**Hand-over after the customer visit: mobile base with a collaborative arm**

The customer machines small parts in several halls. People now push trays between benches and load the machines by hand. They want a self-driving vehicle that carries a tray, drives up to a bench and does the picking itself, with people walking around it. We expect to build 200 a year.

What it has to do:
- Carry 300 kg on top. The customer's steel trays are stiff, with a flat base of 384 x 574 mm. People also load them by hand, so the load surface must lie 650 to 850 mm above the floor.
- Pick parts up to 45 mm wide and up to 10 kg from benches 900 mm high, gripping from above, out to 1,100 mm from the arm's base axis. A part must not drop when power fails.
- Take the customer's other tools on an ISO 9409-1-50-4-M6 face.
- Drive at 1.4 m/s, climb 5 degree ramps, and stop within 1 m from full speed on the level.
- Run 7 hours between charges at a mean draw of 350 W, and charge at a dock without help.
- Find its way without floor markings, and notice people on every side.

Limits:
- The vehicle without its arm: at most 1,250 mm long and 800 mm wide, for the aisles.
- Empty mass at most 260 kg, for the goods lift.
- Indoors, on dry smooth floors. No loose cables on the arm that could catch on a machine.
- A dead vehicle must be pushable by one person.

Our works is a sheet-metal and machine shop. At this volume it can have small moulds, but no large steel mould for body panels. Two fitters assemble each vehicle with ordinary hand tools.

## Design

Lengths run from the drive axle, x to the rear, with heights from the floor. The worst laden case is 217 kg of robot, 300 kg of tray and 10 kg in the gripper: 527 kg, or 5,170 N.

**1. Tray behind, arm at the front corner.**
The tray's middle lies at x = 215 and the arm's axis at x = -343, y = -179. With the arm in the middle of the deck, the tray would have to move back until its load lay within 20 mm of the rear pivots, and the front casters would go light. Six bevelled blocks form a pocket of 386 x 576 mm, which leaves 1 mm each side of the tray.

**2. Let the tray's own stiffness carry the load.**
The deck is 6 mm aluminium at 735 mm height. The frame's side rails are 561 mm apart inside, so the 574 mm tray rests on both of them. Without that help, and leaving out the cross rail under the tray's rear, a 386 mm wide strip of deck would see 2,950 x 561 / 8 / 2,316 mm³ = 89 MPa and sag about 14 mm. Soft loads therefore need a tray.

**3. Keep the driven wheels on the floor at a ramp.**
- Two driven wheels and four casters on a rigid frame fail: at a 5 degree break of slope the middle wheels hang about 18 mm in the air.
- Driven wheels on sprung vertical slides would need about 650 N of spring each to carry a quarter of the laden weight. Empty, they would take 1,300 of 2,130 N off the casters.
- So each side gets a rocker, with the driven wheel at one end and a rear caster at the other. Its pivot lies 330 mm from the axle and 115 mm from the caster. The wheel takes 115/445 = 26% of the pivot's load, which grows with the payload, plus 73% of a 290 N spring.

The rockers swing 4 degrees each way, 23 mm at the wheel. The ramp needs about 2.9 degrees.

**4. Wheel drives sized by the ramp.**
Laden on 5 degrees: 5,170 x 0.087 / 2 x 0.09 m = 20 N m a wheel, and about 5 more for rolling. A 750 W servo through 20:1 gives 2.4 x 20 x 0.9 = 43 N m. At 890 degrees a second a 180 mm wheel runs 1.4 m/s.

**5. Arm lengths and joint sizes.**
The upper arm is 610 mm and the forearm 570. Over a 900 mm bench with the gripper pointing down, that reaches about 1,250 mm from the base axis. A column with a level-swinging arm would need a tall mast and could not tilt the customer's other tools, so six axes win.

Three joint sizes cover them:

| Joint | Rated / peak, N m | 10 kg at 1,100 mm, gripper down | Full stretch, tool in line |
|---|---|---|---|
| J2 (J1 alike) | 280 / 400 | 13 kg x 9.81 x 1.09 = 139, with the arm about 240 | 13 kg x 9.81 x 1.55 = 198, with the arm about 300 to 350 |
| J3 | 140 / 200 | 13 kg x 9.81 x 0.69 = 88, with the arm about 130 | about 152 |
| J4 (J5, J6 alike) | 44 / 55 | about 20 | about 46 |

The arm's own share is an estimate, still to be tested. At full stretch J2 to J4 pass their rated torque but not their peak, so the arm may pass through that pose and not stay there. The brakes hold it: 4 N m x 120 = 480 N m at J2, 200 at J3 and 60 at J4. Motor power at J2 is 280 x 2.09 rad/s / 0.7 = 840 W, from a 1,000 W motor.

**6. Leads inside the joints.**
Cables outside would break the brief. Each joint is hollow: strain-wave reducer with its own crossed roller bearing, frameless motor, brake, two encoders and a round drive board. A tube that turns with the output guards the leads. Three lip seals shut the gear's grease in, away from motor and brake. Two supply cores and a CAN pair run from board to board.

Links are aluminium tubes with turned ends. The 112 x 4 upper tube sees 400 N m / 35,400 mm³ = 11 MPa, so strength does not set its size. Pins clock every joint, and silicone bands cover the screws.

**7. Grip that survives a power cut.**
One pinion drives two racks. 5 N m / (2 x 7.2 mm) gives 347 N a rack; guide friction should leave about 200 N. Two rubber pads at a friction of 0.6 then hold 240 N against the part's 98 N. A spring brake on the motor keeps the grip. The jaws open 50 mm. A cup on the ISO face lets the gripper come off with six screws and one plug.

**8. Seeing people through an open slot.**
Two laser scanners sit in opposite corners and look out through a slot, 21 mm high at the front and 24 mm at the rear, with no pane before it. A radar behind each side cover watches the wedge that they miss. Bumpers and stop buttons drop the contactors and close the brakes. A switch at the rear frees the wheel brakes from a small battery of their own, so a dead vehicle rolls. Laden on a 5 degree ramp it would run away with 5,170 x 0.087 = about 450 N, so the switch springs back and closes the brakes as soon as it is let go.

**9. Energy low down.**
A 48 V, 64 Ah lithium iron phosphate battery of 34.5 kg stands on the floor plate and slides out to the rear. It is 260 mm long; its last 62 mm stand behind the rear bulkhead, in the free room before the charge block. Three copper bars behind a window in the rear cover meet the dock.

**10. A body without large moulds.**
The end covers are vacuum-formed ABS, and the side strips are ABS bent hot. The cabinet is 1.5 mm sheet on a frame of 40 mm tube.

**Making**
- Chassis: mostly 6 mm S235, laser-cut with windows to save mass, welded, then powder-coated. Pivot holes are reamed in line after welding.
- Rockers: 12 mm plate; the gear motor's seat is milled after welding, parallel to the pivot hub.
- Joint housings and elbow: sand-cast A356, machined at the sockets. Cans, flanges and link ends are turned.
- Motor shafts: C45, induction-hardened for the seal lips and ground.
- Caps: PC-ABS in three small moulds, for 1,200 caps a year.
- Bought: reducers, motors, brakes, encoders, wheel drives, casters, battery, controllers, scanners and radars.

**Assembly and service**
1. Weld and coat the chassis; fit casters, rockers and wheel drives.
2. Fit floor electrics, sensors and harness, then the side covers.
3. Fit the tray of computers and the arm controller; bolt on cabinet and deck.
4. Slide the battery in, then fit the charge block and end covers.
5. Build each joint aside. Join the arm from the foot outward, threading each lead as its link goes on; close the caps last.
6. Bolt on the adapter, plug the gripper in, push it home and screw it from the side.

For a battery change, the rear cover (six screws), the charge block and two battery screws come off. Computers, fuses and arm controller lie behind two doors. Wheel drivers and contactors lie under the computers' tray, which must come off first.

**Check against the brief**
- Length and width: met, 1,095 mm over the stop buttons and 704 mm over the bumpers.
- Load height: met, 735 mm.
- 300 kg: met with the stiff tray, as a side rail sees at most 1,475 N x 700 / 4 / 3,470 mm³ = 74 MPa of its 235; the deck alone would sag.
- 10 kg at 1,100 mm: not shown. J3's estimated 130 N m lies within a tenth of its rating, before any acceleration; the arm's masses must be summed, and J3 made stronger if they come out higher; to be tested. Tipping with the arm fully out has an estimated margin of 1.5; to be tested.
- 45 mm parts: met, 50 mm opening. Grip without power: provided, but it needs a friction of 98 / (2 x 200) = 0.25; the pads' friction on oily parts, and the force left once the brake has closed, are to be tested.
- Tool face: met once the gripper's cup is off, with four M6 on a 50 mm circle, a 31.5 mm recess and a 63 mm spigot.
- 1.4 m/s: met. 5 degrees: torque met; the tyres need a friction of about 0.44, to be tested.
- Stop in 1 m: a quarter of the weight on driven wheels at a friction of 0.6 gives 1.47 m/s² and 0.67 m, which leaves 0.24 s to react; the delays of scanner, safety controller and drivers must be added up against that; to be tested. Down a 5 degree ramp it would take about 1.6 m, so the ramps must be marked in the map and speed there held to 0.9 m/s, which is not set up yet: 0.9² / (2 x 0.61) = 0.66 m.
- 7 hours: met when new, 48 x 64 / 350 = 8.8 h. With the cells down to 80% it takes 350 x 7 / 48 / 0.8 = 64 Ah, which drains them completely; the reserve they need must be worked out, and the battery enlarged or changed sooner. With 52 Ah it would be 7.1 h when new, but 5.7 h at 80%.
- Dock charging, navigation and all-round sensing: provided, to be tested.
- Empty mass: met at 217 kg by design, to be weighed.
- No loose cables on the arm: met; only the camera's lead shows, for about 6 mm.
- Pushable when dead: provided; the push force is to be tested, with one hand on the release switch.
- People beside the moving arm: open; its contact forces and a safe speed must be worked out and measured before release.
- Two fitters with hand tools: only if tyres and pivot bushes come ready pressed from the shop, and the arm's joints ready built, as their bearings and seals are pressed in along the way; to be tried on the first vehicle.

design.py (build123d, millimetres) builds the pieces and their assembly, and ends with product, the parts list, where each made piece names the folder of its shop programs. Part 1 of 4:

FILE: design.py
"""Mobile manipulator: a two-wheel laser-guided vehicle with a cabinet, a six-axis collaborative arm and a parallel gripper."""

import functools
import math
from dataclasses import dataclass

from build123d import *


YEARLY = 200
GLUE, PANE_GAP = 0.1, 0.2  # bond lines: between turned faces, and round cut panes
LEAD = 0.5  # lead-in chamfer
EDGE_BREAK = 0.3  # on the cut edges of plate and sheet that a hand meets; it is not drawn
STRETCH = 0.025  # rubber is made this much smaller than what it grips
PITCH = {3: 0.5, 4: 0.7, 5: 0.8, 6: 1, 8: 1.25, 10: 1.5, 16: 1.5}  # M16 is the fine thread
CLEAR = {3: 3.4, 4: 4.5, 5: 5.5, 6: 6.6, 8: 9, 10: 11}
CAP_HEAD = {3: 5.5, 4: 7, 5: 8.5, 6: 10, 8: 13, 10: 16}
COUNTERBORE = {3: 6.5, 4: 8, 5: 10, 6: 11, 8: 14}
SUNK_HEAD = 2.24  # ISO 10642: head over thread
UP, DOWN = (Align.CENTER, Align.CENTER, Align.MIN), (Align.CENTER, Align.CENTER, Align.MAX)
FLIP = Rot(180, 0, 0)

# Base cover: sizes at its shoulder; an end is a flat, then bends of (radius, angle)
BASE_FRONT, BASE_REAR, BASE_HALF = 505, 555, 339
BASE_TOP, SKIRT, BASE_EDGE, BASE_WALL, BASE_DRAFT = 300, 25, 15, 3, 1
BASE_FRONT_BENDS, BASE_REAR_BENDS, BEND_FLAT = [(110, 90)], [(600, 22), (100, 68)], 4
BASE_OPENING = (440, 285, 60)  # half length, half width, corner
RELIEF_AT, RELIEF_D = (-431, -224), 110  # of that opening, over the front scanner; a crescent of it lies outside the cabinet
SIDE_SCREWS = [(x, -300) for x in (-240, 0, 240)]
BASE_SCREWS = [(sign * x, sign * y) for sign in (-1, 1) for x, y in SIDE_SCREWS]
END_SCREW_X, END_SCREW_Y, RIM_SCREW_Z, TOP_SCREW_Z = 323, 200, 44, 262  # an end cover's screws go in from outside and lie flush
HATCH_HALF, HATCH_TOP, HATCH_CORNER, SEAM = 290, 215, 25, 1.5
COVER_END, COVER_SEAM, SIDE_LOW = HATCH_HALF + SEAM, 0.5, 200  # the covers part at the hatch's edges
HATCH_SCREWS = [(x, z) for x in (-272, 272) for z in (70, 170)]
GRIP_W, GRIP_TOP, GRIP_DEEP, GRIP_DRAFT = 86, 192, 12, 5
NOTCH = (64, 36, 47)  # half width below, half width above, top
STRIP_L, STRIP_H, STRIP_Z = 560, 24, 270
PORTS = [(-248, 240, 52, 12), (-180, 240, 36, 14)]  # x, z, width, height
FRONT_BAND, REAR_BAND = (355, 183, 252, 32, 32), (364, 154, 240, 8, 45)  # reach along the side, bottom, top, lower and upper corner
FRONT_LIGHTS, REAR_LIGHTS = ((207, 224), 14, 6), ((165, 217), 12, 26)  # bottoms, height, run along the side
SCAN_SLOT = (180, 204)  # each band is open between these heights, for a scanner to look through
NOSE_LIGHT = (216, 14, 234)  # length, height, middle
EYE_Y, EYE_W, EYE_H, EYE_Z = 118, 46, 48, 80
GRILLE = [(y, z) for y in (-56, -28, 0, 28, 56) for z in (64, 80, 96)]
GRILLE_SLOT = (20, 5)
CHARGE_WINDOW, CHARGE_Z = (150, 54), 78
BUMPER_END, BUMPER_Z, BUMPER_OUT = 332, (22, 36), 8
CARRIER_Z, CARRIER_T, STRUT_Y = (26, 52), 4, (-185, -79, 79, 185)  # the steel behind each bumper

# Chassis
PLATE, FLOOR_Z, SHELF_Z = 6, 35, 105
FRAME_TOP = BASE_TOP - BASE_WALL
UNDER_TOP = FRAME_TOP - PLATE
BULKHEAD_X, BULKHEAD_HALF, WALL_Y, BAY_X, GUSSET_Y = 297, 335, 200, 66, 280
TAB = (40, 130, 4)
BULKHEAD_CLAMPS = [(y, z) for y in (-170, 170) for z in (100, 230)]  # holes that screw it to the router's table
BATTERY, BATTERY_X, BATTERY_PLUG_X, BATTERY_WAY = (260, 330, 225), 235, 78, (172, 279)  # its way out at the rear: half width, top
BATTERY_SCREWS, BATTERY_PLAY, CHARGE_PLUG_Z, TONGUE_HALF, HOOK_Y = [(-184, 160), (184, 160)], 0.5, 150, 160, 100  # the screws' y and z
JACK_PAD, JACK_Y, TOW_EYE = (48, 44), 300, 16
CASTER_X, CASTER_Y, CASTER_PLATE, CASTER_BOLTS, CASTER_D, CASTER_TRAIL = 405, 266, (90, 82), (70, 62), 75, 25
SCANNER_AT, SCANNER_BOLTS, ANTENNA_AT = [(-439, -273), (454, 276)], 44, [(-465, 175), (480, -225)]
RADAR, RADAR_Z = (90, 60, 32), 235
WELD_NUTS = {8: (14, 6.5, 10.5, 0.9), 10: (17, 8, 12.5, 1.15)}  # DIN 929: across flats, height, the hole for its collar, the collar's height

# Wheel drives: on each side a sprung rocker carries the drive wheel and a rear caster
WHEEL_D, WHEEL_W, HUB_D, TYRE_BAND, TYRE_PRESS, TRACK = 180, 50, 144, 3, 0.25, 560
AXLE_Z, PIVOT_X, PIVOT_D, REAR_CASTER_X, SWING = WHEEL_D / 2, 330, 25, 445, 4  # a 5 degree break of slope takes 2.9 degrees of swing
SPRING_X, SPRING, SPRING_L, SPRING_SEAT = 120, (40, 4, 7), (90, 126), (30, 4, 10)  # outside, wire, coils; fitted, free; its seat's height over the axle, flange, spigot
ROCKER_Y, ROCKER_T, ROCKER_EYE, ROCKER_BACK, PAD_T = 236, 12, 60, 45, 12  # the eye's radius and the back's height over the axle
HANGER_Y, PIVOT_HUB, PIVOT_BUSH = 306, (45, 92), (32, 27, 39, 3.5)  # the bush is ISO 2795: outside, length, flange and its thickness
ROCKER_CLAMPS = [(85, 0), (170, 0), (255, 0)]  # holes that screw it to the mill's table
ROCKER_STOP, KEEPER, KEEPER_SCREWS, KEEPER_BITE = (70, 38, 10), (44, 24, 5), [(-13, 21), (13, 21)], 4
GEAR_D, GEAR_FLANGE, GEAR_PCD, WHEEL_PCD, WHEEL_PILOT, WHEEL_WEB = 90, 116, 104, 56, 40, (10, 20)

# Cabinet
CAB_FRONT, CAB_REAR, CAB_HALF, CAB_BOTTOM, SHEET = 490, 535, 322, 303, 1.5
CAB_FRONT_BENDS, CAB_REAR_BENDS = [(240, 35), (55, 55)], [(500, 31), (55, 59)]
DECK_Z, DECK_T, DECK_EDGE = 735, 6, 4
CAB_TOP = DECK_Z - DECK_T
TUBE, TUBE_WALL, POST_X, POST_FOOT = 40, 2, 350, (84, 74)
POST_Y = CAB_HALF - SHEET - TUBE / 2
RAIL_HALF, CROSS_X, ARM_PLATE_X, ARM_PLATE_T = 385, (-215, 350), (-450, -235), 12
DOOR_HALF, DOOR_H, DOOR_Z, DOOR_GAP, DOOR_LIP = 315, 340, 514, 2, 15
LOCK_X, HINGE_IN, HINGE_Z, HINGE_L = -273, (6, 7), (-110, 110), 50
VENT_RINGS = [(36, 20, 8), (64, 18, 6), (93, 18, 6)]  # radius, count, hole
VENT_EYE, FAN, FAN_BOLTS = 8, (120, 25), 105
LAMPS, LAMP_Z = (-140, -70, 0, 70, 140), 680
SCREEN, SCREEN_Z = (186, 143), 580
PANEL, PANEL_Z, PANEL_T = (166, 138), 418, 4
PANEL_KEYS, KEY_Z, SWITCH_AT, STOP_AT, SOCKET_AT = (-46, -14, 18), 366, (-8, 440), (52, 398), (120, 432)
REAR_STOP_Z, RELEASE_Z = 640, 570
BUTTON_HOLE = 22.5  # IEC 60947-5-1, 22 mm fittings
BLOCK = (44, 20, 16)
BLOCKS = [(10, -292, 270), (10, 0, 270), (10, 292, 270), (400, -300, 0), (420, 0, 90), (400, 300, 180)]  # x, y, turn; each slope faces the tray
DECK_TAB = (40, 24, 8)
DECK_SCREWS = [(x, y * (POST_Y - (TUBE + DECK_TAB[1]) / 2)) for x in (-170, 50, 270) for y in (-1, 1)] + [(-400, 200)]

# Arm
ARM_AT, UPPER_ARM, FOREARM = (-343, -179), 610, 570
LEAN, DROOP = 20, 8  # upper arm from upright, forearm below level
GAP, CAP_SLANT, CAP_WALL = 1, 10, 2.5
FOOT_R, FOOT_H, FOOT_RIM, FOOT_NECK, FOOT_PCD, FOOT_SEAT = 100, 97, 26, 72, 170, 20
ELBOW_OUT, ELBOW_ALONG, ELBOW_BEND = 82, 103, 60
UPPER_TUBE, FORE_TUBE, TUBE_LAP = (112, 4), (86, 3), 30
FLARE, UPPER_SLEEVE, FORE_CONE, FORE_SLEEVE = 46, 14, 26, 8
PIN, PIN_IN, PIN_DOWN = (4, 8), 5, 4  # the clocking pins, the depth of their holes, and how far they lie inside a socket's mouth
PIN_PLAY = 0.5  # of two pins, one stands in a hole and the other in a slot that points at it, with this much room each way
TOOL_L, TOOL_PCD, TOOL_PILOT, TOOL_SPIGOT, TOOL_RECESS = 45, 50, 31.5, 63, 6  # ISO 9409-1-50-4-M6
TOOL_FLOOR, TOOL_BORE, TOOL_COLLAR = 18, 16, (20, 3)  # an M12 socket is screwed into the flange's floor
ADAPTER, NECK = (76, 40), (66, 14)
ADAPTER_FLOOR, ADAPTER_BORE, NECK_BORE, NECK_PCD = 10, 20, 48, 57

# Gripper
GRIPPER, LID_T, MOTOR_ROOM, PARTITION, RACK_ROOM = (54, 100, 98), 6, (46, 80, 66), 6, (42, 91, 4.5)
RACK_COVER_T, RACK_COVER_SCREWS = 2, (48, 60)
MODULE, TEETH, PINION_H, STROKE = 0.8, 18, 20, 25
GRIP_MOTOR, MOTOR_PILOT, MOTOR_PCD, D_SHAFT = (42, 62), 22, 35, (4, 3)  # the gear motor; radius and flat of its shaft
RACK_OUT, RACK_ENDS, RACK_H, LUG, ROD_D, ROD_X, ROD_Z = 19, (-44, 19), 24, (12, 20), 5, 13.5, (7, 19)
FINGER, FINGER_SCREWS, FINGER_BOSS, FINGER_DROP = (14, 12, 108), (5, 15), 8.5, 4  # the drop, below the rack, clears the cover
FINGER_PAD = (12, 50, 2)
CAMERA, BRACKET_T = (40, 36, 76), 2


@dataclass
class Socket:
    """The end of a link that takes a spigot: screws go in all round, and a rubber band covers them."""

    r: float  # over the band
    bore: float
    depth: float
    screw: int
    length: int
    count: int

    def __post_init__(self):
        self.body, self.seat, self.room, self.spigot = self.r - 1.5, self.r - 3, self.bore - 2, self.bore - 0.03
        self.sunk = 0.4  # the heads lie under the round seat
        self.band = round(self.seat * (1 - STRETCH), 1)  # its bore, before it is stretched on


@dataclass
class Size:
    """One size of arm joint. z runs from the mouth to the cap, the branch points to +y. The inside is."""

    name: str
    socket: Socket
    wall: float
    axis: float  # mouth to the branch's axis
    branch: float  # barrel's axis to the branch's face
    rear: float  # mouth to the middle of the cap's seam
    top: float
    cap_angles: tuple
    gear: int  # reducer size
    ratio: int
    case: tuple  # diameter, from, to
    case_screws: tuple  # thread, length, circle, count
    out: tuple  # diameter, screw circle
    wave: tuple  # diameter, bore, screw circle, thread
    seals: tuple  # between gear and motor: bore, outside; outside of the one on the motor shaft's nose
    flange: float  # of the motor can
    ring: float  # the housing's ring that takes the reducer's screws
    motor: tuple  # stator outside, bore, length; rotor bore
    can: float
    bearing: tuple  # of the motor shaft: name, bore, outside
    groove: tuple  # for its circlip, DIN 471: diameter, width
    bore: float  # of the motor shaft
    tube: tuple  # the centre tube: diameter, wall
    tube_bearing: tuple  # name, bore, outside
    brake: tuple  # diameter, length, N m, watts
    posts: float  # radius of the standoffs
    board: float
    watts: int
    wire: tuple  # a motor lead, the sleeve round the three, the pitch of their terminal
    torque: tuple  # rated (the less of the motor at 70% efficiency and the reducer's limit for mean torque), peak, degrees a second
    grams: tuple  # reducer, stator, rotor, brake

    def __post_init__(self):
        self.r = self.socket.r
        self.shoulder = self.case[2] + self.flange
        self.wave_end = self.case[2] + 2
        self.shaft_flange = self.wave[3] + 1
        self.stator_z = self.wave_end + 2 * self.shaft_flange + 1
        self.stator_end = self.stator_z + self.motor[2]
        self.seal_end, self.lead_hole = self.wave_end + INPUT_SEAL_W, self.wire[1] + GLUE
        self.bearing_z = self.stator_end + 4
        self.can_end = self.bearing_z + BEARING_W
        self.hub_z, self.flat = self.can_end + 3, self.bearing[1] / 2 - 0.9  # two flats drive the brake's hub
        self.brake_end = self.can_end + self.brake[1]
        self.reader_z = self.brake_end + 5
        self.ring_z = self.reader_z - AIR_GAP - RING_T  # the motor's encoder ring
        self.board_z = self.reader_z + READER_T + BOARD_POST
        self.plugs = (-self.tube[0] / 2 - 6, min(self.board - 7, self.tube[0] / 2 + 22))  # y of the mouths of the supply sockets toward the tube and the branch; both face +y
        self.thick = GAP + self.socket.depth  # of the output flange
        self.boss = self.r - 6.5
        self.seam = Plane((0, 0, self.rear), (1, 0, 0), (0, -math.sin(math.radians(CAP_SLANT)), math.cos(math.radians(CAP_SLANT))))


BEARING_W, TUBE_BEARING_W, BOARD_T, BOARD_POST, BRAKE_FLANGE, CAN_PLUG_X = 7, 4, 2.4, 10, 3, 12
INPUT_SEAL_W, NOSE_SEAL_W = 8, 4
SEAL_HRC, SEAL_SKIN, FLANGE_ROOT = 55, 0.8, 0.5  # the motor shaft: hardness under both lips (DIN 3760), its depth before grinding, and the radius at the flange
READER_T, READER_HUB, RING_T, AIR_GAP = 2, 5, 3, 0.4  # the encoder head's rim and hub; its magnetic rings, and their gap
LARGE = Size("Large", Socket(75, 66.5, 18, 6, 16, 8), wall=5, axis=84, branch=103, rear=150, top=178, cap_angles=(0, 60, 120, 180, 240, 300),
             gear=32, ratio=120, case=(142, 14, 38), case_screws=(5, 40, 132, 12), out=(115, 100), wave=(68, 38, 56, 4), seals=(70, 110, 42), flange=6, ring=13,
             motor=(104, 64, 38, 42), can=114, bearing=("6807", 35, 47), groove=(33, 1.6), bore=28, tube=(25, 1), tube_bearing=("6705", 25, 32), brake=(86, 22, 4, 15), posts=51, board=57,
             watts=1000, wire=(2.4, 7, 5.08), torque=(280, 400, 120), grams=(3000, 1250, 380, 620))
MEDIUM = Size("Medium", Socket(58, 50.5, 15, 5, 12, 8), wall=4.5, axis=64, branch=82, rear=116, top=143, cap_angles=(45, 135, 225, 315),
              gear=25, ratio=100, case=(110, 12, 30), case_screws=(4, 30, 102, 12), out=(90, 77), wave=(52, 28, 42, 3), seals=(52, 80, 32), flange=5, ring=11,
              motor=(76, 46, 30, 30), can=84, bearing=("6805", 25, 37), groove=(23.9, 1.3), bore=20, tube=(17, 1), tube_bearing=("6703", 17, 23), brake=(62, 16, 2, 10), posts=37, board=43,
              watts=500, wire=(1.8, 5.5, 5.08), torque=(140, 200, 120), grams=(1400, 560, 170, 290))
SMALL = Size("Small", Socket(43, 36, 12, 4, 10, 6), wall=4, axis=62, branch=64, rear=101, top=122, cap_angles=(45, 135, 225, 315),
             gear=17, ratio=100, case=(80, 10, 24), case_screws=(3, 25, 74, 12), out=(64, 54), wave=(40, 23, 33, 3), seals=(40, 55, 26), flange=4, ring=9,
             motor=(52, 32, 24, 24), can=58, bearing=("6804", 20, 32), groove=(19, 1.3), bore=16, tube=(15, 1), tube_bearing=("6702", 15, 21), brake=(42, 14, 0.6, 6), posts=25, board=31,
             watts=200, wire=(1.4, 4.5, 3.5), torque=(44, 55, 180), grams=(560, 210, 45, 110))
TOOL_WATTS = 40
FORE_SOCKET = Socket(50, 42.5, 17, 5, 12, 6)
TOOL_SOCKET = Socket(ADAPTER[0] / 2 + 3, TOOL_SPIGOT / 2, 12, 4, 12, 6)  # the adapter's mouth, which has no band
UPPER_TUBE_L = UPPER_ARM - LARGE.branch - MEDIUM.branch - FLARE - UPPER_SLEEVE
FORE_TUBE_L = FOREARM - ELBOW_ALONG - SMALL.branch - FORE_CONE - FORE_SLEEVE

# Bought boxes: what, (x, y, z), grams, finish, screw, the plate that carries them, where
UNITS = {
    "Battery connector": ("blind-mate battery connector 100 A, floating 2 mm on guide pins, with charge and signal contacts", (80, 20, 60), 220, "black plastic", 4, "rear floor", [(BATTERY_PLUG_X, 0, 90)]),
    "Wheel driver": ("servo driver 48 V 25 A, 60 A peak, logic 24 V, safe torque off, brake and encoder outputs", (140, 90, 45), 600, "black paint", 4, "front floor", [(-180, -145, 0), (-180, 145, 0)]),
    "Contactor": ("DC contactor 100 A, coil 24 V, mirror contact", (56, 50, 62), 350, "black plastic", 4, "front floor", [(-240, -45, 0), (-240, 45, 0)]),
    "Fuse holder": ("fuse holder with fuse 80 V 80 A", (60, 30, 32), 110, "black plastic", 4, "top", [(-55, -255, 0)]),
    "Fuse block": ("fuse block 80 V with four fuses, 3 x 30 A and 10 A", (60, 26, 32), 90, "black plastic", 4, "top", [(55, -255, 0)]),
    "Precharge relay": ("precharge relay 48 V with 22 ohm resistor, coil 24 V", (60, 30, 32), 90, "black plastic", 4, "front floor", [(-130, -50, 0)]),
    "Brake relay": ("safety relay 24 V, two channels, two force-guided contacts in series for each of two brakes, release input", (60, 30, 50), 150, "yellow plastic", 4, "front floor", [(-130, -83, 0)]),
    "Release battery": ("NiMH buffer battery 24 V 0.8 Ah with its own charger and fuse", (100, 40, 50), 350, "dark grey plastic", 4, "top", [(195, 255, 0)]),
    "Brake chopper": ("brake chopper 56 V with resistor, 100 W, 1.5 kW peak", (150, 46, 40), 420, "aluminium", 4, "top", [(0, 255, 0)]),
    "Converter": ("DC converter 48 V to 24 V 15 A, outputs fused one by one", (80, 90, 40), 450, "aluminium", 4, "front floor", [(-128, 30, 0)]),
    "Arm controller": ("arm controller 48 V DC, limited to 30 A, logic and brake release 24 V, CAN FD, safety inputs", (410, 307, 235), 14000, "grey paint", 6, "top", [(185, 0, 90)]),
    "Computer": ("fanless computer 24 V 40 W, navigation or vision", (170, 120, 55), 1200, "dark grey paint", 4, "tray", [(-180, -130, 0), (-180, 130, 0)]),
    "Safety controller": ("two-channel safety controller 24 V 6 W, with speed monitor and Ethernet", (60, 90, 85), 350, "yellow plastic", 4, "tray", [(-235, 0, 0)]),
    "Network switch": ("eight-port Ethernet switch with radio 24 V 8 W", (60, 90, 35), 250, "dark grey paint", 4, "tray", [(-125, 0, 0)]),
}
EAR, TRAY, TRAY_X = (16, 3), (260, 450, 5), -180


# ---------------------------------------------------------------- shared features

@dataclass
class Holes:
    """Like holes. A place's z points out of the work. A tapped hole is blind unless it goes through."""

    places: list
    d: float
    depth: float
    tap: bool = False
    through: bool = False
    ream: bool = False
    sink: float = 0
    bore: tuple = None  # counterbore: diameter, depth
    above: float = 0  # how far a sloping face rises over the place

    @property
    def drill(self):
        return round(self.d - PITCH[self.d], 2) if self.tap else self.d

    @property
    def drilled(self):
        return self.depth + (2.5 * PITCH[self.d] if self.tap and not self.through else 0)


def drill(*patterns):
    """Cuts the holes from the part that is being built."""
    for h in patterns:
        with Locations(*[p * Pos(0, 0, h.above) for p in h.places]):
            Cylinder(h.d / 2, h.depth + h.above, align=DOWN, mode=Mode.SUBTRACT)
            if h.drilled > h.depth:
                Cylinder(h.drill / 2, h.drilled + h.above, align=DOWN, mode=Mode.SUBTRACT)
            if h.bore:
                Cylinder(h.bore[0] / 2, h.bore[1] + h.above, align=DOWN, mode=Mode.SUBTRACT)
            if h.sink:
                with Locations((0, 0, 0.3)):
                    Cone(h.d / 4, h.sink / 2 + 0.3, h.sink / 2 + 0.3 - h.d / 4, align=DOWN, mode=Mode.SUBTRACT)


def tapped(places, d, depth, **more):
    return Holes(places, d, depth, tap=True, **more)


def at_height(points, z, down=False):
    return [Pos(x, y, z) * (FLIP if down else Pos()) for x, y in points]


def grid(dx, dy, x=0, y=0):
    return [(x + i * dx / 2, y + j * dy / 2) for i in (-1, 1) for j in (-1, 1)]


def polar(r, angles):
    return [(r * math.cos(math.radians(a)), r * math.sin(math.radians(a))) for a in angles]


def circle_of(d, count, start=0):
    return polar(d / 2, [start + 360 * i / count for i in range(count)])


def facing(origin, z, x=None):
    return Location(Plane(origin, x_dir=x, z_dir=z))


def radial(socket, r, z, frame=Pos()):
    return [frame * Rot(0, 0, 360 * (i + 0.5) / socket.count) * Pos(r, 0, z) * Rot(0, 90, 0) for i in range(socket.count)]


def socket_holes(k, face):
    """Countersunk holes round a socket; the face's z points out of it."""
    return Holes(radial(k, k.seat, -k.depth / 2, face), CLEAR[k.screw], k.seat - k.bore + 1, through=True, sink=round(SUNK_HEAD * k.screw + 2 * k.sunk, 1))


def pin_place(r, z, angle=0):
    return Rot(0, 0, angle) * Pos(r, 0, z) * Rot(0, 90, 0)


def pin_slot(point, d):
    """For the second of two pins that lie opposite each other about the origin: it holds across their line, and is free along it."""
    with BuildSketch(mode=Mode.PRIVATE) as slot:
        with Locations(point):
            SlotCenterToCenter(2 * PIN_PLAY, d, rotation=math.degrees(math.atan2(point[1], point[0])))
    return slot.sketch


def outline(points):
    """A face through (u, v) corners; a third number rounds that corner, or chamfers it if it is negative."""
    with BuildSketch(mode=Mode.PRIVATE) as sketch:
        with BuildLine():
            Polyline(*[p[:2] for p in points], close=True)
        make_face()
        for u, v, size in (p for p in points if len(p) == 3):
            corner = sketch.vertices().sort_by_distance((u, v, 0))[0]
            fillet(corner, size) if size > 0 else chamfer(corner, -size)
    return sketch.sketch


def turned(profile, *patterns):
    """A piece revolved about z from (radius, z) corners, with its holes."""
    section = Plane.XZ * outline(profile)
    with BuildPart() as part:
        revolve(section, Axis.Z)
        if patterns:
            drill(*patterns)
    return part.part


def ring(outer, inner, z0, z1, *patterns):
    return turned([(inner / 2, z0), (outer / 2, z0), (outer / 2, z1), (inner / 2, z1)], *patterns)


def plate(face, thickness, *patterns):
    with BuildPart() as part:
        extrude(face, thickness, dir=(0, 0, 1))
        if patterns:
            drill(*patterns)
    return part.part


def end_run(nose, half, bends, inset=0):
    """Lines and arcs (start, middle, end) from the edge of an end wall's flat on +x round to the +y side."""
    steps, x, y, heading = [], nose - inset, 0, 0
    for i, (r, angle) in enumerate(bends):
        if i:
            steps.append([(x, y), (x := x - BEND_FLAT * math.sin(heading), y := y + BEND_FLAT * math.cos(heading))])
        r -= inset
        cx, cy = x - r * math.cos(heading), y - r * math.sin(heading)
        steps.append([(cx + r * math.cos(a), cy + r * math.sin(a)) for a in (heading + math.radians(angle) * f for f in (0, 0.5, 1))])
        (x, y), heading = steps[-1][-1], heading + math.radians(angle)
    return [[(u, v + half - inset - y) for u, v in step] for step in steps]


def end_edges(end, inset, reach):
    """A whole end wall on +x, from x = reach on one side round to the other."""
    run = end_run(*end, inset)
    run.append([run[-1][-1], (reach, run[-1][-1][1])])
    other = [[(u, -v) for u, v in step[::-1]] for step in run[::-1]]
    return other + [[other[-1][-1], run[0][0]]] + run


def face_of(steps):
    """The face inside a run of lines and arcs; gaps are closed by lines."""
    edges = []
    for step, following in zip(steps, steps[1:] + steps[:1]):
        edges.append(Edge.make_line(*step) if len(step) == 2 else Edge.make_three_point_arc(*step))
        if math.dist(step[-1], following[0]) > 1e-6:
            edges.append(Edge.make_line(step[-1], following[0]))
    face = Face(Wire(edges))
    return face if face.normal_at().Z > 0 else -face


def ribbon(outer, inner):
    return face_of(outer + [step[::-1] for step in inner[::-1]])


def plan(front, rear, inset=0):
    """The body's outline: the front end lies toward -x."""
    steps = end_edges(rear, inset, 0)[1:-1] + [[(-u, -v) for u, v in step] for step in end_edges(front, inset, 0)[1:-1]]
    return face_of(steps)


BASE_ENDS = ((BASE_FRONT, BASE_HALF, BASE_FRONT_BENDS), (BASE_REAR, BASE_HALF, BASE_REAR_BENDS))
CAB_ENDS = ((CAB_FRONT, CAB_HALF, CAB_FRONT_BENDS), (CAB_REAR, CAB_HALF, CAB_REAR_BENDS))
TO_FRONT = Rot(0, 0, 180)  # end pieces are drawn on +x
SIDES = (Pos(), TO_FRONT)  # side pieces are drawn on -y


def spread(z):
    """How far the draft takes the base cover out at that height."""
    return (BASE_TOP - z) * math.tan(math.radians(BASE_DRAFT))


def on_skirt(z, x=0, inset=0):
    """A place on the base cover's -y wall: x along it, y up it, z out of it."""
    return Pos(x, -BASE_HALF - spread(z), z) * Rot(90 - BASE_DRAFT, 0, 0) * Pos(0, 0, -inset)


def on_end(end, y, z, inset):
    """A place on an end wall, on its flat or on its first bend; z points out of it."""
    r, flat = end[2][0][0], min(end_run(*end)[0][0][1], abs(y))
    turn = math.degrees(math.asin((y - math.copysign(flat, y)) / r))
    return Pos(end[0] - r, math.copysign(flat, y), z) * Rot(0, 0, turn) * Pos(r - inset, 0) * Rot(0, 90, 0)


def rim_places(end, inset):
    """The screws that draw an end cover's skirt onto the bumper's carrier."""
    return [place for sign in (-1, 1) for place in (on_end(end, sign * END_SCREW_Y, RIM_SCREW_Z, inset), facing((END_SCREW_X, sign * (BASE_HALF - inset), RIM_SCREW_Z), (0, sign, 0)))]


def top_places(inset=0):
    """The screws beside an end cover's shoulder, on +x."""
    return [on_skirt(TOP_SCREW_Z, END_SCREW_X, inset), TO_FRONT * on_skirt(TOP_SCREW_Z, -END_SCREW_X, inset)]


# ---------------------------------------------------------------- base covers and lights

@functools.cache
def base_body(inset=0, bottom=SKIRT):
    foot = Pos(0, 0, bottom) * plan(*BASE_ENDS, inset - spread(bottom))
    with BuildPart() as body:
        extrude(foot, BASE_TOP - inset - bottom, taper=BASE_DRAFT)
        fillet(body.faces().sort_by(Axis.Z)[-1].edges(), BASE_EDGE - inset)
    return body.part


def band_profile(band, sign=1, play=0):
    reach, z0, z1, lower, upper = band
    return outline([(sign * (reach + play), z0 + play, lower - play), (sign * 700, z0 + play), (sign * 700, z1 - play), (sign * (reach + play), z1 - play, upper - play)])


def hatch_profile(play=0):
    half, top = HATCH_HALF + play, HATCH_TOP + play
    return outline([(-half, 0), (half, 0), (half, top, HATCH_CORNER + play), (-half, top, HATCH_CORNER + play)])


def base_opening():
    """Under the cabinet; wide enough for an end cover to slide off past the posts."""
    length, half, corner = BASE_OPENING
    with BuildSketch(mode=Mode.PRIVATE) as opening:
        RectangleRounded(2 * length, 2 * half, corner)
        RectangleRounded(2 * POST_X + POST_FOOT[0] + 16, 2 * CAB_HALF + 1, 6)
        with Locations(RELIEF_AT):
            Circle(RELIEF_D / 2)
    return opening.sketch


def end_cover_holes(sign):
    turn, end = (TO_FRONT, BASE_ENDS[0]) if sign < 0 else (Pos(), BASE_ENDS[1])
    return [Holes([turn * p for p in rim_places(end, -spread(RIM_SCREW_Z)) + top_places()], CLEAR[4], BASE_WALL + 1, through=True, sink=SUNK_HEAD * 4)]


def end_cover(sign, band, windows):
    """Formed in a hollow tool, which gives the outside its size; then routed for its band and for the windows in its end wall. Its flange lies free under the cabinet."""
    outer, inner, opening = base_body(), base_body(BASE_WALL, SKIRT - 5), Pos(0, 0, BASE_TOP) * base_opening()
    slot = Plane.XZ * band_profile(band, sign)
    with BuildPart() as cover:
        add(outer)
        add(inner, mode=Mode.SUBTRACT)
        split(bisect_by=Plane((sign * COVER_END, 0, 0), z_dir=(sign, 0, 0)))
        extrude(opening, 10, both=True, mode=Mode.SUBTRACT)
        extrude(slot, 400, both=True, mode=Mode.SUBTRACT)
        extrude(windows, 600, dir=(sign, 0, 0), mode=Mode.SUBTRACT)
        drill(*end_cover_holes(sign))
    return cover.part


def make_front_cover():
    with BuildSketch(Plane.YZ) as windows:
        with Locations((-EYE_Y, EYE_Z), (EYE_Y, EYE_Z)):
            RectangleRounded(EYE_W, EYE_H, 6)
        with Locations(*GRILLE):
            SlotOverall(*GRILLE_SLOT)
    return end_cover(-1, FRONT_BAND, windows.sketch)


def make_rear_cover():
    with BuildSketch(Plane.YZ) as windows:
        with Locations((0, CHARGE_Z)):
            RectangleRounded(*CHARGE_WINDOW, 8)
    return end_cover(1, REAR_BAND, windows.sketch)


def side_cover_run(inset=0):
    """Flange, bend and wall of a side cover, as (y, z)."""
    y = BASE_EDGE * math.tan(math.radians(45 - BASE_DRAFT / 2)) - BASE_HALF
    bend = [(y + u, BASE_TOP - BASE_EDGE + v) for u, v in polar(BASE_EDGE - inset, (90, 135 - BASE_DRAFT / 2, 180 - BASE_DRAFT))]
    low = on_skirt(SIDE_LOW, inset=inset).position
    return [[(-BASE_OPENING[1], BASE_TOP - inset), bend[0]], bend, [bend[-1], (low.Y, low.Z)]]


def side_cover(ports):
    """The strip over a hatch, with the window of the side light."""
    section, hatch = Plane.YZ * ribbon(side_cover_run(), side_cover_run(BASE_WALL)), Plane.XZ * hatch_profile(SEAM)
    with BuildPart() as cover:
        extrude(section, COVER_END - COVER_SEAM, both=True)
        extrude(hatch, 400, both=True, mode=Mode.SUBTRACT)
        with BuildSketch(Plane.XZ):
            with Locations((0, STRIP_Z)):
                RectangleRounded(STRIP_L, STRIP_H, 6)
            for x, z, w, h in ports:
                with Locations((x, z)):
                    RectangleRounded(w, h, 3)
        extrude(amount=400, mode=Mode.SUBTRACT)
        drill(Holes(at_height(SIDE_SCREWS, BASE_TOP), 6, BASE_WALL + 1, through=True))
    return cover.part


def make_left_cover():
    return side_cover(PORTS)


def make_right_cover():
    return side_cover([])


HATCH_PLACE = on_skirt(0)


def hatch_body(inset=0):
    """What lies behind the hatch's face (inset 0) or behind its back: the grip is a drafted recess that runs out below."""
    wider = inset * math.tan(math.radians(45 - GRIP_DRAFT / 2))
    half, top = GRIP_W / 2 + wider, GRIP_TOP + wider
    mouth = Pos(0, 0, -inset) * outline([(-half, -20), (half, -20), (half, top, 6 + wider), (-half, top, 6 + wider)])
    downward = mouth.faces()[0] if mouth.faces()[0].normal_at().Z < 0 else -mouth.faces()[0]
    with BuildPart() as body:
        with BuildSketch(Plane.XY.offset(-22)):
            with Locations((0, HATCH_TOP / 2 + 8)):
                Rectangle(2 * HATCH_HALF + 24, HATCH_TOP + 4)
        extrude(amount=22 - inset, taper=GRIP_DRAFT)
        extrude(downward, GRIP_DEEP, taper=GRIP_DRAFT, mode=Mode.SUBTRACT)
        for z, radius in ((-inset, 4 - inset), (-inset - GRIP_DEEP, 1 + inset)):
            fillet([e for e in body.edges() if abs(e.center().Z - z) < 0.01 and abs(e.center().X) < GRIP_W and 20 < e.center().Y < HATCH_TOP], radius)
    return body.part


def hatch_outline():
    below, above, top = NOTCH
    return outline([(-HATCH_HALF, SKIRT), (-below, SKIRT), (-above, top, 6), (above, top, 6), (below, SKIRT), (HATCH_HALF, SKIRT), (HATCH_HALF, HATCH_TOP, HATCH_CORNER), (-HATCH_HALF, HATCH_TOP, HATCH_CORNER)])


def hatch_holes():
    return [Holes(at_height(HATCH_SCREWS, 0), CLEAR[4], BASE_WALL + 1, through=True, sink=SUNK_HEAD * 4)]


def make_hatch():
    face, back, trim = hatch_body(), hatch_body(BASE_WALL), hatch_outline()
    with BuildPart() as hatch:
        add(face)
        add(back, mode=Mode.SUBTRACT)
        extrude(trim, 30, both=True, mode=Mode.INTERSECT)
        drill(*hatch_holes())
    return hatch.part


def band_inset(band):
    return -round(spread((band[1] + band[2]) / 2), 1)


def corner_run(end, lights, inset, play=0):
    """The tight bend at the +y corner of an end, with a straight before and after it."""
    arc = end_run(*end, inset)[-1]
    heading = math.radians(90 - end[2][-1][1])
    lead = (lights[2] if not heading else BEND_FLAT / 2) + play
    return [[(arc[0][0] + lead * math.sin(heading), arc[0][1] - lead * math.cos(heading)), arc[0]], arc, [arc[-1], (arc[-1][0] - lights[2] - play, arc[-1][1])]]


def corner_strip(end, lights, outer, inner, play=0):
    return ribbon(corner_run(end, lights, outer, play), corner_run(end, lights, inner, play))


def light_band(end, band, lights, low, high, nose_light=None):
    """Dark blue acrylic with windows for the lenses, over or under the open slot: a safety scanner looks through no pane."""
    inset = band_inset(band)
    wall = Pos(0, 0, low) * ribbon(end_edges(end, inset, band[0] - 5), end_edges(end, inset + BASE_WALL, band[0] - 5))
    profile = Plane.XZ * band_profile(band, play=PANE_GAP)
    window = corner_strip(end, lights, inset - 1, inset + BASE_WALL + 1, PANE_GAP)
    windows = [Pos(0, 0, z - PANE_GAP) * face for z in lights[0] if low < z < high for face in (window, window.mirror(Plane.XZ))]
    with BuildPart() as part:
        extrude(wall, high - low, dir=(0, 0, 1))
        extrude(profile, 400, both=True, mode=Mode.INTERSECT)
        extrude(windows, lights[1] + 2 * PANE_GAP, dir=(0, 0, 1), mode=Mode.SUBTRACT)
        if nose_light:
            with BuildSketch(Plane.YZ):
                with Locations((0, nose_light[2])):
                    SlotOverall(nose_light[0] + 2 * PANE_GAP, nose_light[1] + 2 * PANE_GAP)
            extrude(amount=600, mode=Mode.SUBTRACT)
    return part.part


def make_front_band():
    return light_band(BASE_ENDS[0], FRONT_BAND, FRONT_LIGHTS, SCAN_SLOT[1], BASE_TOP, NOSE_LIGHT)


def make_rear_band():
    return light_band(BASE_ENDS[1], REAR_BAND, REAR_LIGHTS, SCAN_SLOT[1], BASE_TOP)


def make_rear_lower_band():
    return light_band(BASE_ENDS[1], REAR_BAND, REAR_LIGHTS, SKIRT, SCAN_SLOT[0])


def corner_lens(end, band, lights):
    return plate(corner_strip(end, lights, band_inset(band), band_inset(band) + BASE_WALL), lights[1])


def make_front_lens():
    return corner_lens(BASE_ENDS[0], FRONT_BAND, FRONT_LIGHTS)


def make_rear_lens():
    return corner_lens(BASE_ENDS[1], REAR_BAND, REAR_LIGHTS)


def corner_leds(end, band, lights):
    inset = band_inset(band) + BASE_WALL
    return plate(Pos(0, 0, 1) * corner_strip(end, lights, inset, inset + 3, -1), lights[1] - 2)


def make_nose_lens():
    with BuildSketch() as face:
        SlotOverall(*NOSE_LIGHT[:2])
    return plate(face.sketch, BASE_WALL)


def make_side_lens():
    with BuildSketch() as face:
        RectangleRounded(STRIP_L - 2 * PANE_GAP, STRIP_H - 2 * PANE_GAP, 6 - PANE_GAP)
    return plate(face.sketch, BASE_WALL)


def block(x, y, z, corner=0, align=UP):
    with BuildPart() as part:
        Box(x, y, z, align=align)
        if corner:
            fillet(part.edges().filter_by(Axis.Z), corner)
    return part.part


def panel_socket(w, h):
    """It goes through its window from behind, up to its flange."""
    with BuildPart() as socket:
        add(block(w - 2 * PANE_GAP, h - 2 * PANE_GAP, 10, 3, DOWN))
        with Locations((0, 0, -BASE_WALL)):
            Box(w + 8, h + 8, 2, align=DOWN)
    return socket.part


def bumper(end):
    """A rubber switching edge that wraps the skirt's rim, which lies on a steel carrier."""
    inset = -spread(SKIRT)
    strip = Pos(0, 0, BUMPER_Z[0]) * ribbon(end_edges(end, inset - BUMPER_OUT, BUMPER_END), end_edges(end, inset + BASE_WALL, BUMPER_END))
    rim = Pos(0, 0, SKIRT) * ribbon(end_edges(end, inset, BUMPER_END - 1), end_edges(end, inset + BASE_WALL + 1, BUMPER_END - 1))
    with BuildPart() as edge:
        extrude(strip, BUMPER_Z[1] - BUMPER_Z[0], dir=(0, 0, 1))
        extrude(rim, 30, dir=(0, 0, 1), mode=Mode.SUBTRACT)
    return edge.part


# ---------------------------------------------------------------- chassis

def unit_screws(name):
    (x, y, _), grams = UNITS[name][1:3]
    return grid(x + EAR[0], y - 40) if grams > 5000 else [(-(x + EAR[0]) / 2, 0), ((x + EAR[0]) / 2, 0)]


def unit_holes(host, thickness):
    """Tapped holes for the bought boxes on that plate."""
    return [tapped([Pos(x, y, thickness) * Rot(0, 0, turn) * Pos(u, v) for x, y, turn in where for u, v in unit_screws(name)], screw, thickness, through=True)
            for name, (_, _, _, _, screw, on, where) in UNITS.items() if on == host]


SENSOR_X, SPEAKER_X, CHARGER_X = BASE_FRONT - 22, BASE_FRONT - 26, BASE_REAR - 26
SENSOR_SCREWS = [(SENSOR_X, y + d) for y in (-EYE_Y, EYE_Y) for d in (-14, 14)] + [(SPEAKER_X, y) for y in (-50, 50)]
CHARGER_SCREWS = [(CHARGER_X, y) for y in (-30, 30)]
CASTER_SCREWS = [p for y in (-CASTER_Y, CASTER_Y) for p in grid(*CASTER_BOLTS, CASTER_X, y)]
CARRIER_INSET = round(BASE_WALL - spread(CARRIER_Z[1]), 1)  # of its outer face
FLOOR_TOP, RADAR_SCREWS = FLOOR_Z + PLATE, [(sign * (RADAR[0] + EAR[0]) / 2, 0) for sign in (-1, 1)]


def floor_outline(sign):
    return outline([(sign * BAY_X, -WALL_Y), (sign * BULKHEAD_X, -WALL_Y), (sign * BULKHEAD_X, WALL_Y), (sign * BAY_X, WALL_Y)])


def make_front_floor():
    return plate(floor_outline(-1), PLATE, *unit_holes("front floor", PLATE))


def rear_floor_holes():
    return [*unit_holes("rear floor", PLATE), tapped(at_height(CHARGER_SCREWS, PLATE), 5, PLATE, through=True)]


def make_rear_floor():
    """Its tongue is the battery's slide, carries the charging bars and backs the bumper's carrier."""
    bay, tail = floor_outline(1), face_of(end_edges(BASE_ENDS[1], CARRIER_INSET + CARRIER_T, BULKHEAD_X))
    with BuildSketch() as face:
        add(tail)
        Rectangle(2 * BASE_REAR, 2 * TONGUE_HALF, mode=Mode.INTERSECT)
        add(bay)
        with Locations((210, 0), (415, 0)):
            RectangleRounded(160, 240, 20, mode=Mode.SUBTRACT)
    return plate(face.sketch, PLATE, *rear_floor_holes())


def make_battery_hook():
    """The battery's front ear slides under its lip."""
    lip = EAR[1] + 0.3
    return plate(outline([(-20, 0), (0, 0), (0, lip), (11, lip), (14, lip + 3), (14, 14, 2), (-20, 14, 2)]), PLATE)


def make_battery_guide():
    """Lies on the floor beside the battery, and brings it into line long before the connector meets."""
    side, front, rear = BATTERY[1] / 2 + BATTERY_PLAY, BATTERY_X - BATTERY[0] / 2, BULKHEAD_X - 8
    return plate(outline([(front, side), (rear - 45, side), (rear, BATTERY_WAY[0] + 1), (rear, side + 14), (front, side + 14)]), PLATE)


def carrier_blank(end):
    """At the rear it is cut down to the floor's level where the battery passes."""
    reach, (low, high) = BULKHEAD_X + PLATE, CARRIER_Z
    section = Pos(0, 0, low) * ribbon(end_edges(end, CARRIER_INSET, reach), end_edges(end, CARRIER_INSET + CARRIER_T, reach))
    corners = [on_end(end, sign * BATTERY_WAY[0], 0, inset).position for sign, inset in ((-1, 40), (-1, -40), (1, -40), (1, 40))]
    way = Pos(0, 0, FLOOR_TOP) * outline([(p.X, p.Y) for p in corners])
    with BuildPart() as carrier:
        extrude(section, high - low, dir=(0, 0, 1))
        if end is BASE_ENDS[1]:
            extrude(way, high, dir=(0, 0, 1), mode=Mode.SUBTRACT)
    return carrier.part


def carrier_holes(end):
    return [tapped(rim_places(end, CARRIER_INSET), 4, CARRIER_T + 0.1, through=True)]


def carrier(end):
    """Rolled flat steel right behind the skirt's rim: the bumper is squeezed against it, and it takes the knock."""
    blank = carrier_blank(end)
    with BuildPart() as part:
        add(blank)
        drill(*carrier_holes(end))
    return part.part


def make_front_carrier():
    return carrier(BASE_ENDS[0])


def make_rear_carrier():
    return carrier(BASE_ENDS[1])


def make_carrier_strut():
    """From the shelf down to the front carrier."""
    x, (low, high) = BASE_FRONT - CARRIER_INSET - CARRIER_T, CARRIER_Z
    return plate(outline([(x, low + 2), (x, high - 2), (x - 10, SHELF_Z), (x - 50, SHELF_Z), (x - 12, low + 2)]), PLATE)


def make_jack_pad():
    """Under each end of a bulkhead, for a toe jack; its eye takes a tow hook or a lashing."""
    with BuildSketch() as face:
        RectangleRounded(*JACK_PAD, 6)
        with Locations((-4, 0)):
            Circle(TOW_EYE / 2, mode=Mode.SUBTRACT)
    return plate(face.sketch, PLATE)


def pivot_hole():
    """Reamed through rear gusset and hanger in line, after welding."""
    return Holes([Pos(PIVOT_X, AXLE_Z, PLATE)], PIVOT_D, PLATE, through=True, ream=True)


def side_wall_holes():
    return [tapped(at_height([(x, RADAR_Z) for x, _ in RADAR_SCREWS], PLATE), 4, PLATE, through=True)]


def make_side_wall():
    """An arch clears the gear motor."""
    arch, top = GEAR_D / 2 + 7, AXLE_Z + GEAR_D / 2 + 28
    wall = outline([(-BULKHEAD_X, FLOOR_Z), (-arch, FLOOR_Z), (-arch, top, 45), (arch, top, 45), (arch, FLOOR_Z), (BULKHEAD_X, FLOOR_Z), (BULKHEAD_X, UNDER_TOP), (-BULKHEAD_X, UNDER_TOP)])
    with BuildSketch() as face:
        add(wall)
        with Locations((-165, 205)):
            RectangleRounded(190, 110, 20, mode=Mode.SUBTRACT)
        with Locations((215, 220)):
            RectangleRounded(90, 80, 20, mode=Mode.SUBTRACT)
        with Locations((-175, 100)):
            RectangleRounded(170, 50, 20, mode=Mode.SUBTRACT)
        with Locations((175, 115)):
            RectangleRounded(170, 80, 20, mode=Mode.SUBTRACT)
    return plate(face.sketch, PLATE, *side_wall_holes())


def hanger_holes():
    return [pivot_hole(), tapped(at_height([(PIVOT_X + u, AXLE_Z + v) for u, v in KEEPER_SCREWS], PLATE), 6, PLATE, through=True)]


PIVOT_EYE = 32  # metal round the pin, from its axis


def make_hanger():
    """Holds the outer end of a rocker's pin, under a rear post; its waist leaves the scanner's plane free."""
    x, rear, low = BULKHEAD_X + PLATE, PIVOT_X + PIVOT_EYE, AXLE_Z - PIVOT_EYE
    rim = outline([(x, low), (rear, low, 25), (rear, 135), (x + 40, 175, 20), (x + 40, 220, 20), (x + 90, UNDER_TOP - 12), (x + 90, UNDER_TOP), (x, UNDER_TOP)])
    return plate(rim, PLATE, *hanger_holes())


def bulkhead_outline():
    low, high = (round(BULKHEAD_HALF + spread(z), 1) for z in (FLOOR_Z, UNDER_TOP))
    return outline([(-low, FLOOR_Z), (low, FLOOR_Z), (high, UNDER_TOP, -14), (-high, UNDER_TOP, -14)])


def make_bulkhead():
    wall = bulkhead_outline()
    with BuildSketch() as face:
        add(wall)
        with Locations((0, 200)):
            RectangleRounded(260, 120, 20, mode=Mode.SUBTRACT)
        with Locations((-240, 200), (240, 200)):
            RectangleRounded(50, 120, 20, mode=Mode.SUBTRACT)
        with Locations(*BULKHEAD_CLAMPS):
            Circle(CLEAR[6] / 2, mode=Mode.SUBTRACT)
    return plate(face.sketch, PLATE)


def rear_bulkhead_holes():
    return [tapped(at_height(BATTERY_SCREWS, PLATE), 6, PLATE, through=True)]


def make_rear_bulkhead():
    """The battery slides out through the middle. The rockers pass through the notches."""
    wall = bulkhead_outline()
    with BuildSketch() as face:
        add(wall)
        RectangleRounded(2 * BATTERY_WAY[0], 2 * BATTERY_WAY[1], 6, mode=Mode.SUBTRACT)
        with Locations((-ROCKER_Y, 0), (ROCKER_Y, 0)):
            RectangleRounded(ROCKER_T + 10, 2 * (AXLE_Z + ROCKER_BACK + 7), 3, mode=Mode.SUBTRACT)
        with Locations((-250, 220), (250, 220)):
            RectangleRounded(60, 90, 20, mode=Mode.SUBTRACT)
    return plate(face.sketch, PLATE, *rear_bulkhead_holes())


def make_front_shelf():
    """Carries the two front casters, the sensors and the struts behind the bumper."""
    deck = face_of(end_edges(BASE_ENDS[0], 6, BULKHEAD_X + PLATE))
    with BuildSketch() as face:
        add(deck)
        with Locations((385, 0)):
            RectangleRounded(110, 250, 20, mode=Mode.SUBTRACT)
        with Locations(*SENSOR_SCREWS):
            Circle(CLEAR[5] / 2, mode=Mode.SUBTRACT)
        with Locations(*CASTER_SCREWS):
            Circle(WELD_NUTS[8][2] / 2, mode=Mode.SUBTRACT)
    return plate(face.sketch, PLATE)


def make_rear_gusset():
    """In line with the side wall, it holds the inner end of a rocker's pin. Its nose ends the caster pad's rise."""
    x, rear, low, swing = BULKHEAD_X + PLATE, PIVOT_X + PIVOT_EYE, AXLE_Z - PIVOT_EYE, math.radians(SWING)
    nose = REAR_CASTER_X - 20
    stop = lambda u: AXLE_Z + (SHELF_Z + PAD_T - AXLE_Z) / math.cos(swing) + (u - PIVOT_X) * math.tan(swing)
    return plate(outline([(x, low), (rear, low, 25), (rear, stop(rear), 12), (nose, stop(nose)), (nose, stop(nose) + 10), (x + 12, 175), (x, 175)]), PLATE, pivot_hole())


def make_gusset():
    """Stands over a caster and under a post; its waist leaves the scanner's plane free."""
    x, foot = BULKHEAD_X + PLATE, SHELF_Z + PLATE
    return plate(outline([(x, foot), (x + 140, foot), (x + 140, foot + 12), (x + 45, foot + 64, 20), (x + 45, UNDER_TOP), (x, UNDER_TOP)]), PLATE)


POST_BOLTS = [(u, -POST_FOOT[1] + TUBE / 2 + 15) for u in (-30, 30)]
POSTS = [Pos(x, y, FRAME_TOP) * Rot(0, 0, 0 if y > 0 else 180) for x, y in grid(2 * POST_X, 2 * POST_Y)]
TRAY_SCREWS = grid(TRAY[0] - 60, TRAY[1] - 20, TRAY_X)
CABINET_BOLTS = [tuple((post * Pos(u, v)).position)[:2] for post in POSTS for u, v in POST_BOLTS]


def top_holes():
    scanners = [(x + d * SCANNER_BOLTS / 2, y) for x, y in SCANNER_AT for d in (-1, 1)]
    return [Holes(at_height(CABINET_BOLTS, PLATE), WELD_NUTS[10][2], PLATE, through=True), tapped(at_height(BASE_SCREWS + TRAY_SCREWS, PLATE), 5, PLATE, through=True),
            Holes(at_height(scanners + ANTENNA_AT, PLATE), CLEAR[5], PLATE, through=True, sink=SUNK_HEAD * 5), *unit_holes("top", PLATE)]

def make_top_plate():
    rim = plan(*BASE_ENDS, BASE_EDGE + 1)
    with BuildSketch() as face:
        add(rim)
        with Locations((-183, 0), (183, 0)):
            RectangleRounded(222, 2 * WALL_Y - 8, 8, mode=Mode.SUBTRACT)
        RectangleRounded(90, 2 * WALL_Y - 40, 20, mode=Mode.SUBTRACT)
        with Locations((-390, 0)):
            RectangleRounded(140, 290, 20, mode=Mode.SUBTRACT)
        with Locations((415, 0)):
            RectangleRounded(160, 2 * WALL_Y - 8, 20, mode=Mode.SUBTRACT)
        with Locations(*grid(390, 524)[:3]):
            RectangleRounded(150, 44, 20, mode=Mode.SUBTRACT)
    return plate(face.sketch, PLATE, *top_holes())


TAB_Z = sum(z for _, z in HATCH_SCREWS) / len(HATCH_SCREWS)


def tab_holes():
    return [tapped(at_height([(BULKHEAD_X - TAB[0] / 2 - x, z - TAB_Z) for x, z in HATCH_SCREWS if x > 0], TAB[2]), 4, TAB[2], through=True)]


def make_hatch_tab():
    with BuildSketch() as face:
        Rectangle(*TAB[:2])
    return plate(face.sketch, TAB[2], *tab_holes())


def make_tray():
    with BuildSketch() as face:
        with Locations((TRAY_X, 0)):
            RectangleRounded(*TRAY[:2], 10)
        with Locations(*TRAY_SCREWS):
            Circle(CLEAR[5] / 2, mode=Mode.SUBTRACT)
    return plate(face.sketch, TRAY[2], *unit_holes("tray", TRAY[2]))


def unit(name):
    """A bought box with two ears and a row of keyed sockets on top."""
    (x, y, z), screw = UNITS[name][1], UNITS[name][4]
    with BuildPart() as box:
        Box(x, y, z, align=UP)
        fillet(box.edges().filter_by(Axis.Z), 3)
        Box(x + 2 * EAR[0], y - 8, EAR[1], align=UP)
        with Locations((-x / 4, 0, z), (x / 4, 0, z)):
            Box(16, 20, 8, align=UP)
        drill(Holes(at_height(unit_screws(name), EAR[1]), CLEAR[screw], EAR[1]))
    return box.part


def make_battery():
    """The socket on its front face meets the connector as its two side ears come home on the bulkhead. Its rear face has a handle and the socket for the charging bars."""
    (x, y, z), (ear_y, ear_z) = BATTERY, BATTERY_SCREWS[1]
    reach, ears = BATTERY_X - x / 2 - BATTERY_PLUG_X - UNITS["Battery connector"][1][1] / 2, BULKHEAD_X + PLATE - BATTERY_X
    with BuildPart() as battery:
        Box(x, y, z, align=UP)
        fillet(battery.edges().filter_by(Axis.Z), 3)
        with Locations((-x / 2, 0)):
            Box(2 * EAR[0], y - 8, EAR[1], align=UP)
        with BuildSketch(Plane.YZ.offset(ears)):
            with Locations((0, ear_z - FLOOR_TOP)):
                RectangleRounded(2 * ear_y + 20, 40, 4)
        extrude(amount=EAR[1])
        with BuildSketch(Plane.XY.offset(185)):
            with Locations((x / 2, 0)):
                RectangleRounded(76, 140, 16)
                RectangleRounded(56, 120, 6, mode=Mode.SUBTRACT)
        extrude(amount=12)
        with Locations((-x / 2, 0, 35)):
            Box(reach, 64, 36, align=(Align.MAX, Align.CENTER, Align.CENTER))
        with Locations((x / 2, 0, CHARGE_PLUG_Z - FLOOR_TOP)):
            Box(*CHARGE_PLUG, align=(Align.MIN, Align.CENTER, Align.CENTER))
        drill(Holes([facing((ears + EAR[1], u, v - FLOOR_TOP), (1, 0, 0)) for u, v in BATTERY_SCREWS], CLEAR[6], EAR[1]))
    return battery.part


CHARGE_BLOCK, CHARGE_BAR, BAR_Z, BAR_SCREWS = (36, 140, 64), (120, 12, 4), (-16, 0, 16), (-45, 45)
CHARGE_POST, CHARGE_PLUG, CABLE_LUG = (10, 14, 3), (20, 50, 18), (11, 1.5, 7, 24)  # shank, collar and its thickness; the lug's width, palm, barrel and length


def charge_block_holes():
    x, _, h = CHARGE_BLOCK
    z = CHARGE_Z - FLOOR_TOP
    return [Holes([Pos(0, y, h) for _, y in CHARGER_SCREWS], CLEAR[5], h, through=True),
            tapped([facing((x / 2, y, z + dz), (1, 0, 0)) for dz in BAR_Z for y in BAR_SCREWS], 3, 10),
            Holes([facing((x / 2, 0, z + dz), (1, 0, 0)) for dz in BAR_Z], CHARGE_POST[0], x, through=True, ream=True)]


def make_charge_block():
    with BuildPart() as part:
        Box(*CHARGE_BLOCK, align=UP)
        drill(*charge_block_holes())
    return part.part


def charge_bar_holes():
    thick = CHARGE_BAR[2]
    return [Holes(at_height(spots, thick), CLEAR[d], thick, through=True, sink=SUNK_HEAD * d) for d, spots in ((3, [(y, 0) for y in BAR_SCREWS]), (4, [(0, 0)]))]


def make_charge_bar():
    """Its middle screw draws it onto its post; it is changed from outside."""
    with BuildPart() as part:
        Box(*CHARGE_BAR, align=UP)
        drill(*charge_bar_holes())
    return part.part


POST_END = -CHARGE_BLOCK[0] - CHARGE_POST[2]


def charge_post_profile():
    r, collar = CHARGE_POST[0] / 2 + 0.04, CHARGE_POST[1] / 2
    return [(0, 0), (r, 0, -LEAD), (r, -CHARGE_BLOCK[0]), (collar, -CHARGE_BLOCK[0]), (collar, POST_END, -0.3), (0, POST_END)]


def charge_post_holes():
    return [tapped([Pos()], 4, 10), tapped([Pos(0, 0, POST_END) * FLIP], 5, 11)]


def make_charge_post():
    """Takes the current through the block, from a bar to the lug of its lead; no plastic lies under either screw."""
    return turned(charge_post_profile(), *charge_post_holes())


def make_cable_lug():
    """The palm lies on z = 0, the barrel points to +x."""
    w, palm, barrel, length = CABLE_LUG
    with BuildPart() as lug:
        with BuildSketch():
            with Locations((w / 2 - 1, 0)):
                SlotCenterToCenter(w - 2, w)
            Circle(CLEAR[5] / 2, mode=Mode.SUBTRACT)
        extrude(amount=palm)
        with BuildSketch(Plane.YZ.offset(w)):
            with Locations((0, barrel / 2)):
                Circle(barrel / 2)
        extrude(amount=length - w)
    return lug.part


def hung_holes(points, depth=8):
    return tapped(at_height(points, 0), 5, depth, through=True)


def make_scanner():
    """Hangs in a corner under the top plate; its window lies level with the band's slot."""
    return turned([(0, 0), (40, 0), (40, -78, 4), (33, -82), (30, -114, 4), (0, -114)], hung_holes([(-SCANNER_BOLTS / 2, 0), (SCANNER_BOLTS / 2, 0)]))


def make_antenna():
    """Hangs under the top plate, outside the steel and behind the plastic cover."""
    return turned([(0, 0), (16, 0), (16, -12), (11, -16), (9, -66, 6), (0, -66)], hung_holes([(0, 0)]))


def make_radar():
    """Looks out through the plastic of hatch and cover, into the wedge that the scanners can't see."""
    x, y, z = RADAR
    with BuildPart() as radar:
        Box(x, y, z, align=UP)
        fillet(radar.edges().filter_by(Axis.Z), 8)
        Box(x + 2 * EAR[0], y - 20, EAR[1], align=UP)
        drill(Holes(at_height(RADAR_SCREWS, EAR[1]), CLEAR[4], EAR[1]))
    return radar.part


def hung_box(x, y, z, screws, lens=0):
    with BuildPart() as box:
        Box(x, y, z, align=DOWN)
        fillet(box.edges().filter_by(Axis.X), 3)
        if lens:
            with Locations(facing((-x / 2, 0, -z / 2), (-1, 0, 0))):
                Cylinder(lens / 2, 3, align=UP)
        drill(hung_holes(screws))
    return box.part


# ---------------------------------------------------------------- wheels; the pieces of a drive lie along z, which points out of the body

KEEPER_Y, PIVOT_Y = HANGER_Y + PLATE, (WALL_Y + PLATE + HANGER_Y) / 2
PIN_ENDS, KEEPER_EDGE = (WALL_Y - 2, KEEPER_Y + KEEPER[2] + 6), PIVOT_D / 2 - KEEPER_BITE


def pivot_pin_profile():
    r = PIVOT_D / 2 - 0.02
    return [(0, PIN_ENDS[0]), (r, PIN_ENDS[0], -1), (r, PIN_ENDS[1]), (0, PIN_ENDS[1])]


def make_pivot_pin():
    """The keeper lies in its slot, and holds it endwise and against turning."""
    blank = turned(pivot_pin_profile())
    with BuildPart() as pin:
        add(blank)
        with Locations((0, KEEPER_EDGE, KEEPER_Y - 0.1)):
            Box(PIVOT_D, KEEPER_BITE, KEEPER[2] + 0.2, align=(Align.CENTER, Align.MIN, Align.MIN), mode=Mode.SUBTRACT)
    return pin.part


def make_pin_keeper():
    with BuildSketch() as face:
        with Locations((0, KEEPER_EDGE + 0.2 + KEEPER[1] / 2)):
            RectangleRounded(*KEEPER[:2], 4)
        with Locations(*KEEPER_SCREWS):
            Circle(CLEAR[6] / 2, mode=Mode.SUBTRACT)
    return plate(face.sketch, KEEPER[2])


def rocker_holes():
    return [tapped(at_height(circle_of(GEAR_PCD, 6), ROCKER_T), 5, ROCKER_T, through=True)]


def make_rocker():
    """About the axle: the gear motor's eye, a flat for the spring's seat, the pivot, and a tail that lies on the caster's pad."""
    front, pad = REAR_CASTER_X - CASTER_PLATE[0] / 2, SHELF_Z - AXLE_Z
    top, end = pad + PAD_T, front + CASTER_PLATE[0] - 10
    beam = outline([(0, -25), (PIVOT_X + 15, -38, 40), (front, pad), (front, top), (end, top), (end, top + 6), (front, ROCKER_BACK), (PIVOT_X - 30, ROCKER_BACK),
                    (SPRING_X + SPRING[0], SPRING_SEAT[0]), (0, SPRING_SEAT[0])])
    with BuildSketch() as face:
        add(beam)
        Circle(ROCKER_EYE)
        Circle(GEAR_D / 2, mode=Mode.SUBTRACT)
        with Locations((PIVOT_X, 0)):
            Circle(PIVOT_HUB[0] / 2 + 0.2, mode=Mode.SUBTRACT)
        with Locations(*ROCKER_CLAMPS):
            Circle(CLEAR[10] / 2, mode=Mode.SUBTRACT)
    return plate(face.sketch, ROCKER_T, *rocker_holes())


def pivot_hub_profile(stock=0):
    r, half, bore = PIVOT_HUB[0] / 2, PIVOT_HUB[1] / 2, PIVOT_BUSH[0] / 2 - stock
    return [(bore, -half, -LEAD - stock), (r, -half, -LEAD), (r, half, -LEAD), (bore, half, -LEAD - stock)]


def make_pivot_hub():
    """Bored for its two bushes after welding."""
    return turned(pivot_hub_profile())


def make_pivot_bush():
    d, length, flange, thick = PIVOT_BUSH
    return turned([(PIVOT_D / 2, thick - length), (d / 2 + 0.02, thick - length, -LEAD), (d / 2 + 0.02, 0), (flange / 2, 0), (flange / 2, thick), (PIVOT_D / 2, thick, -LEAD)])
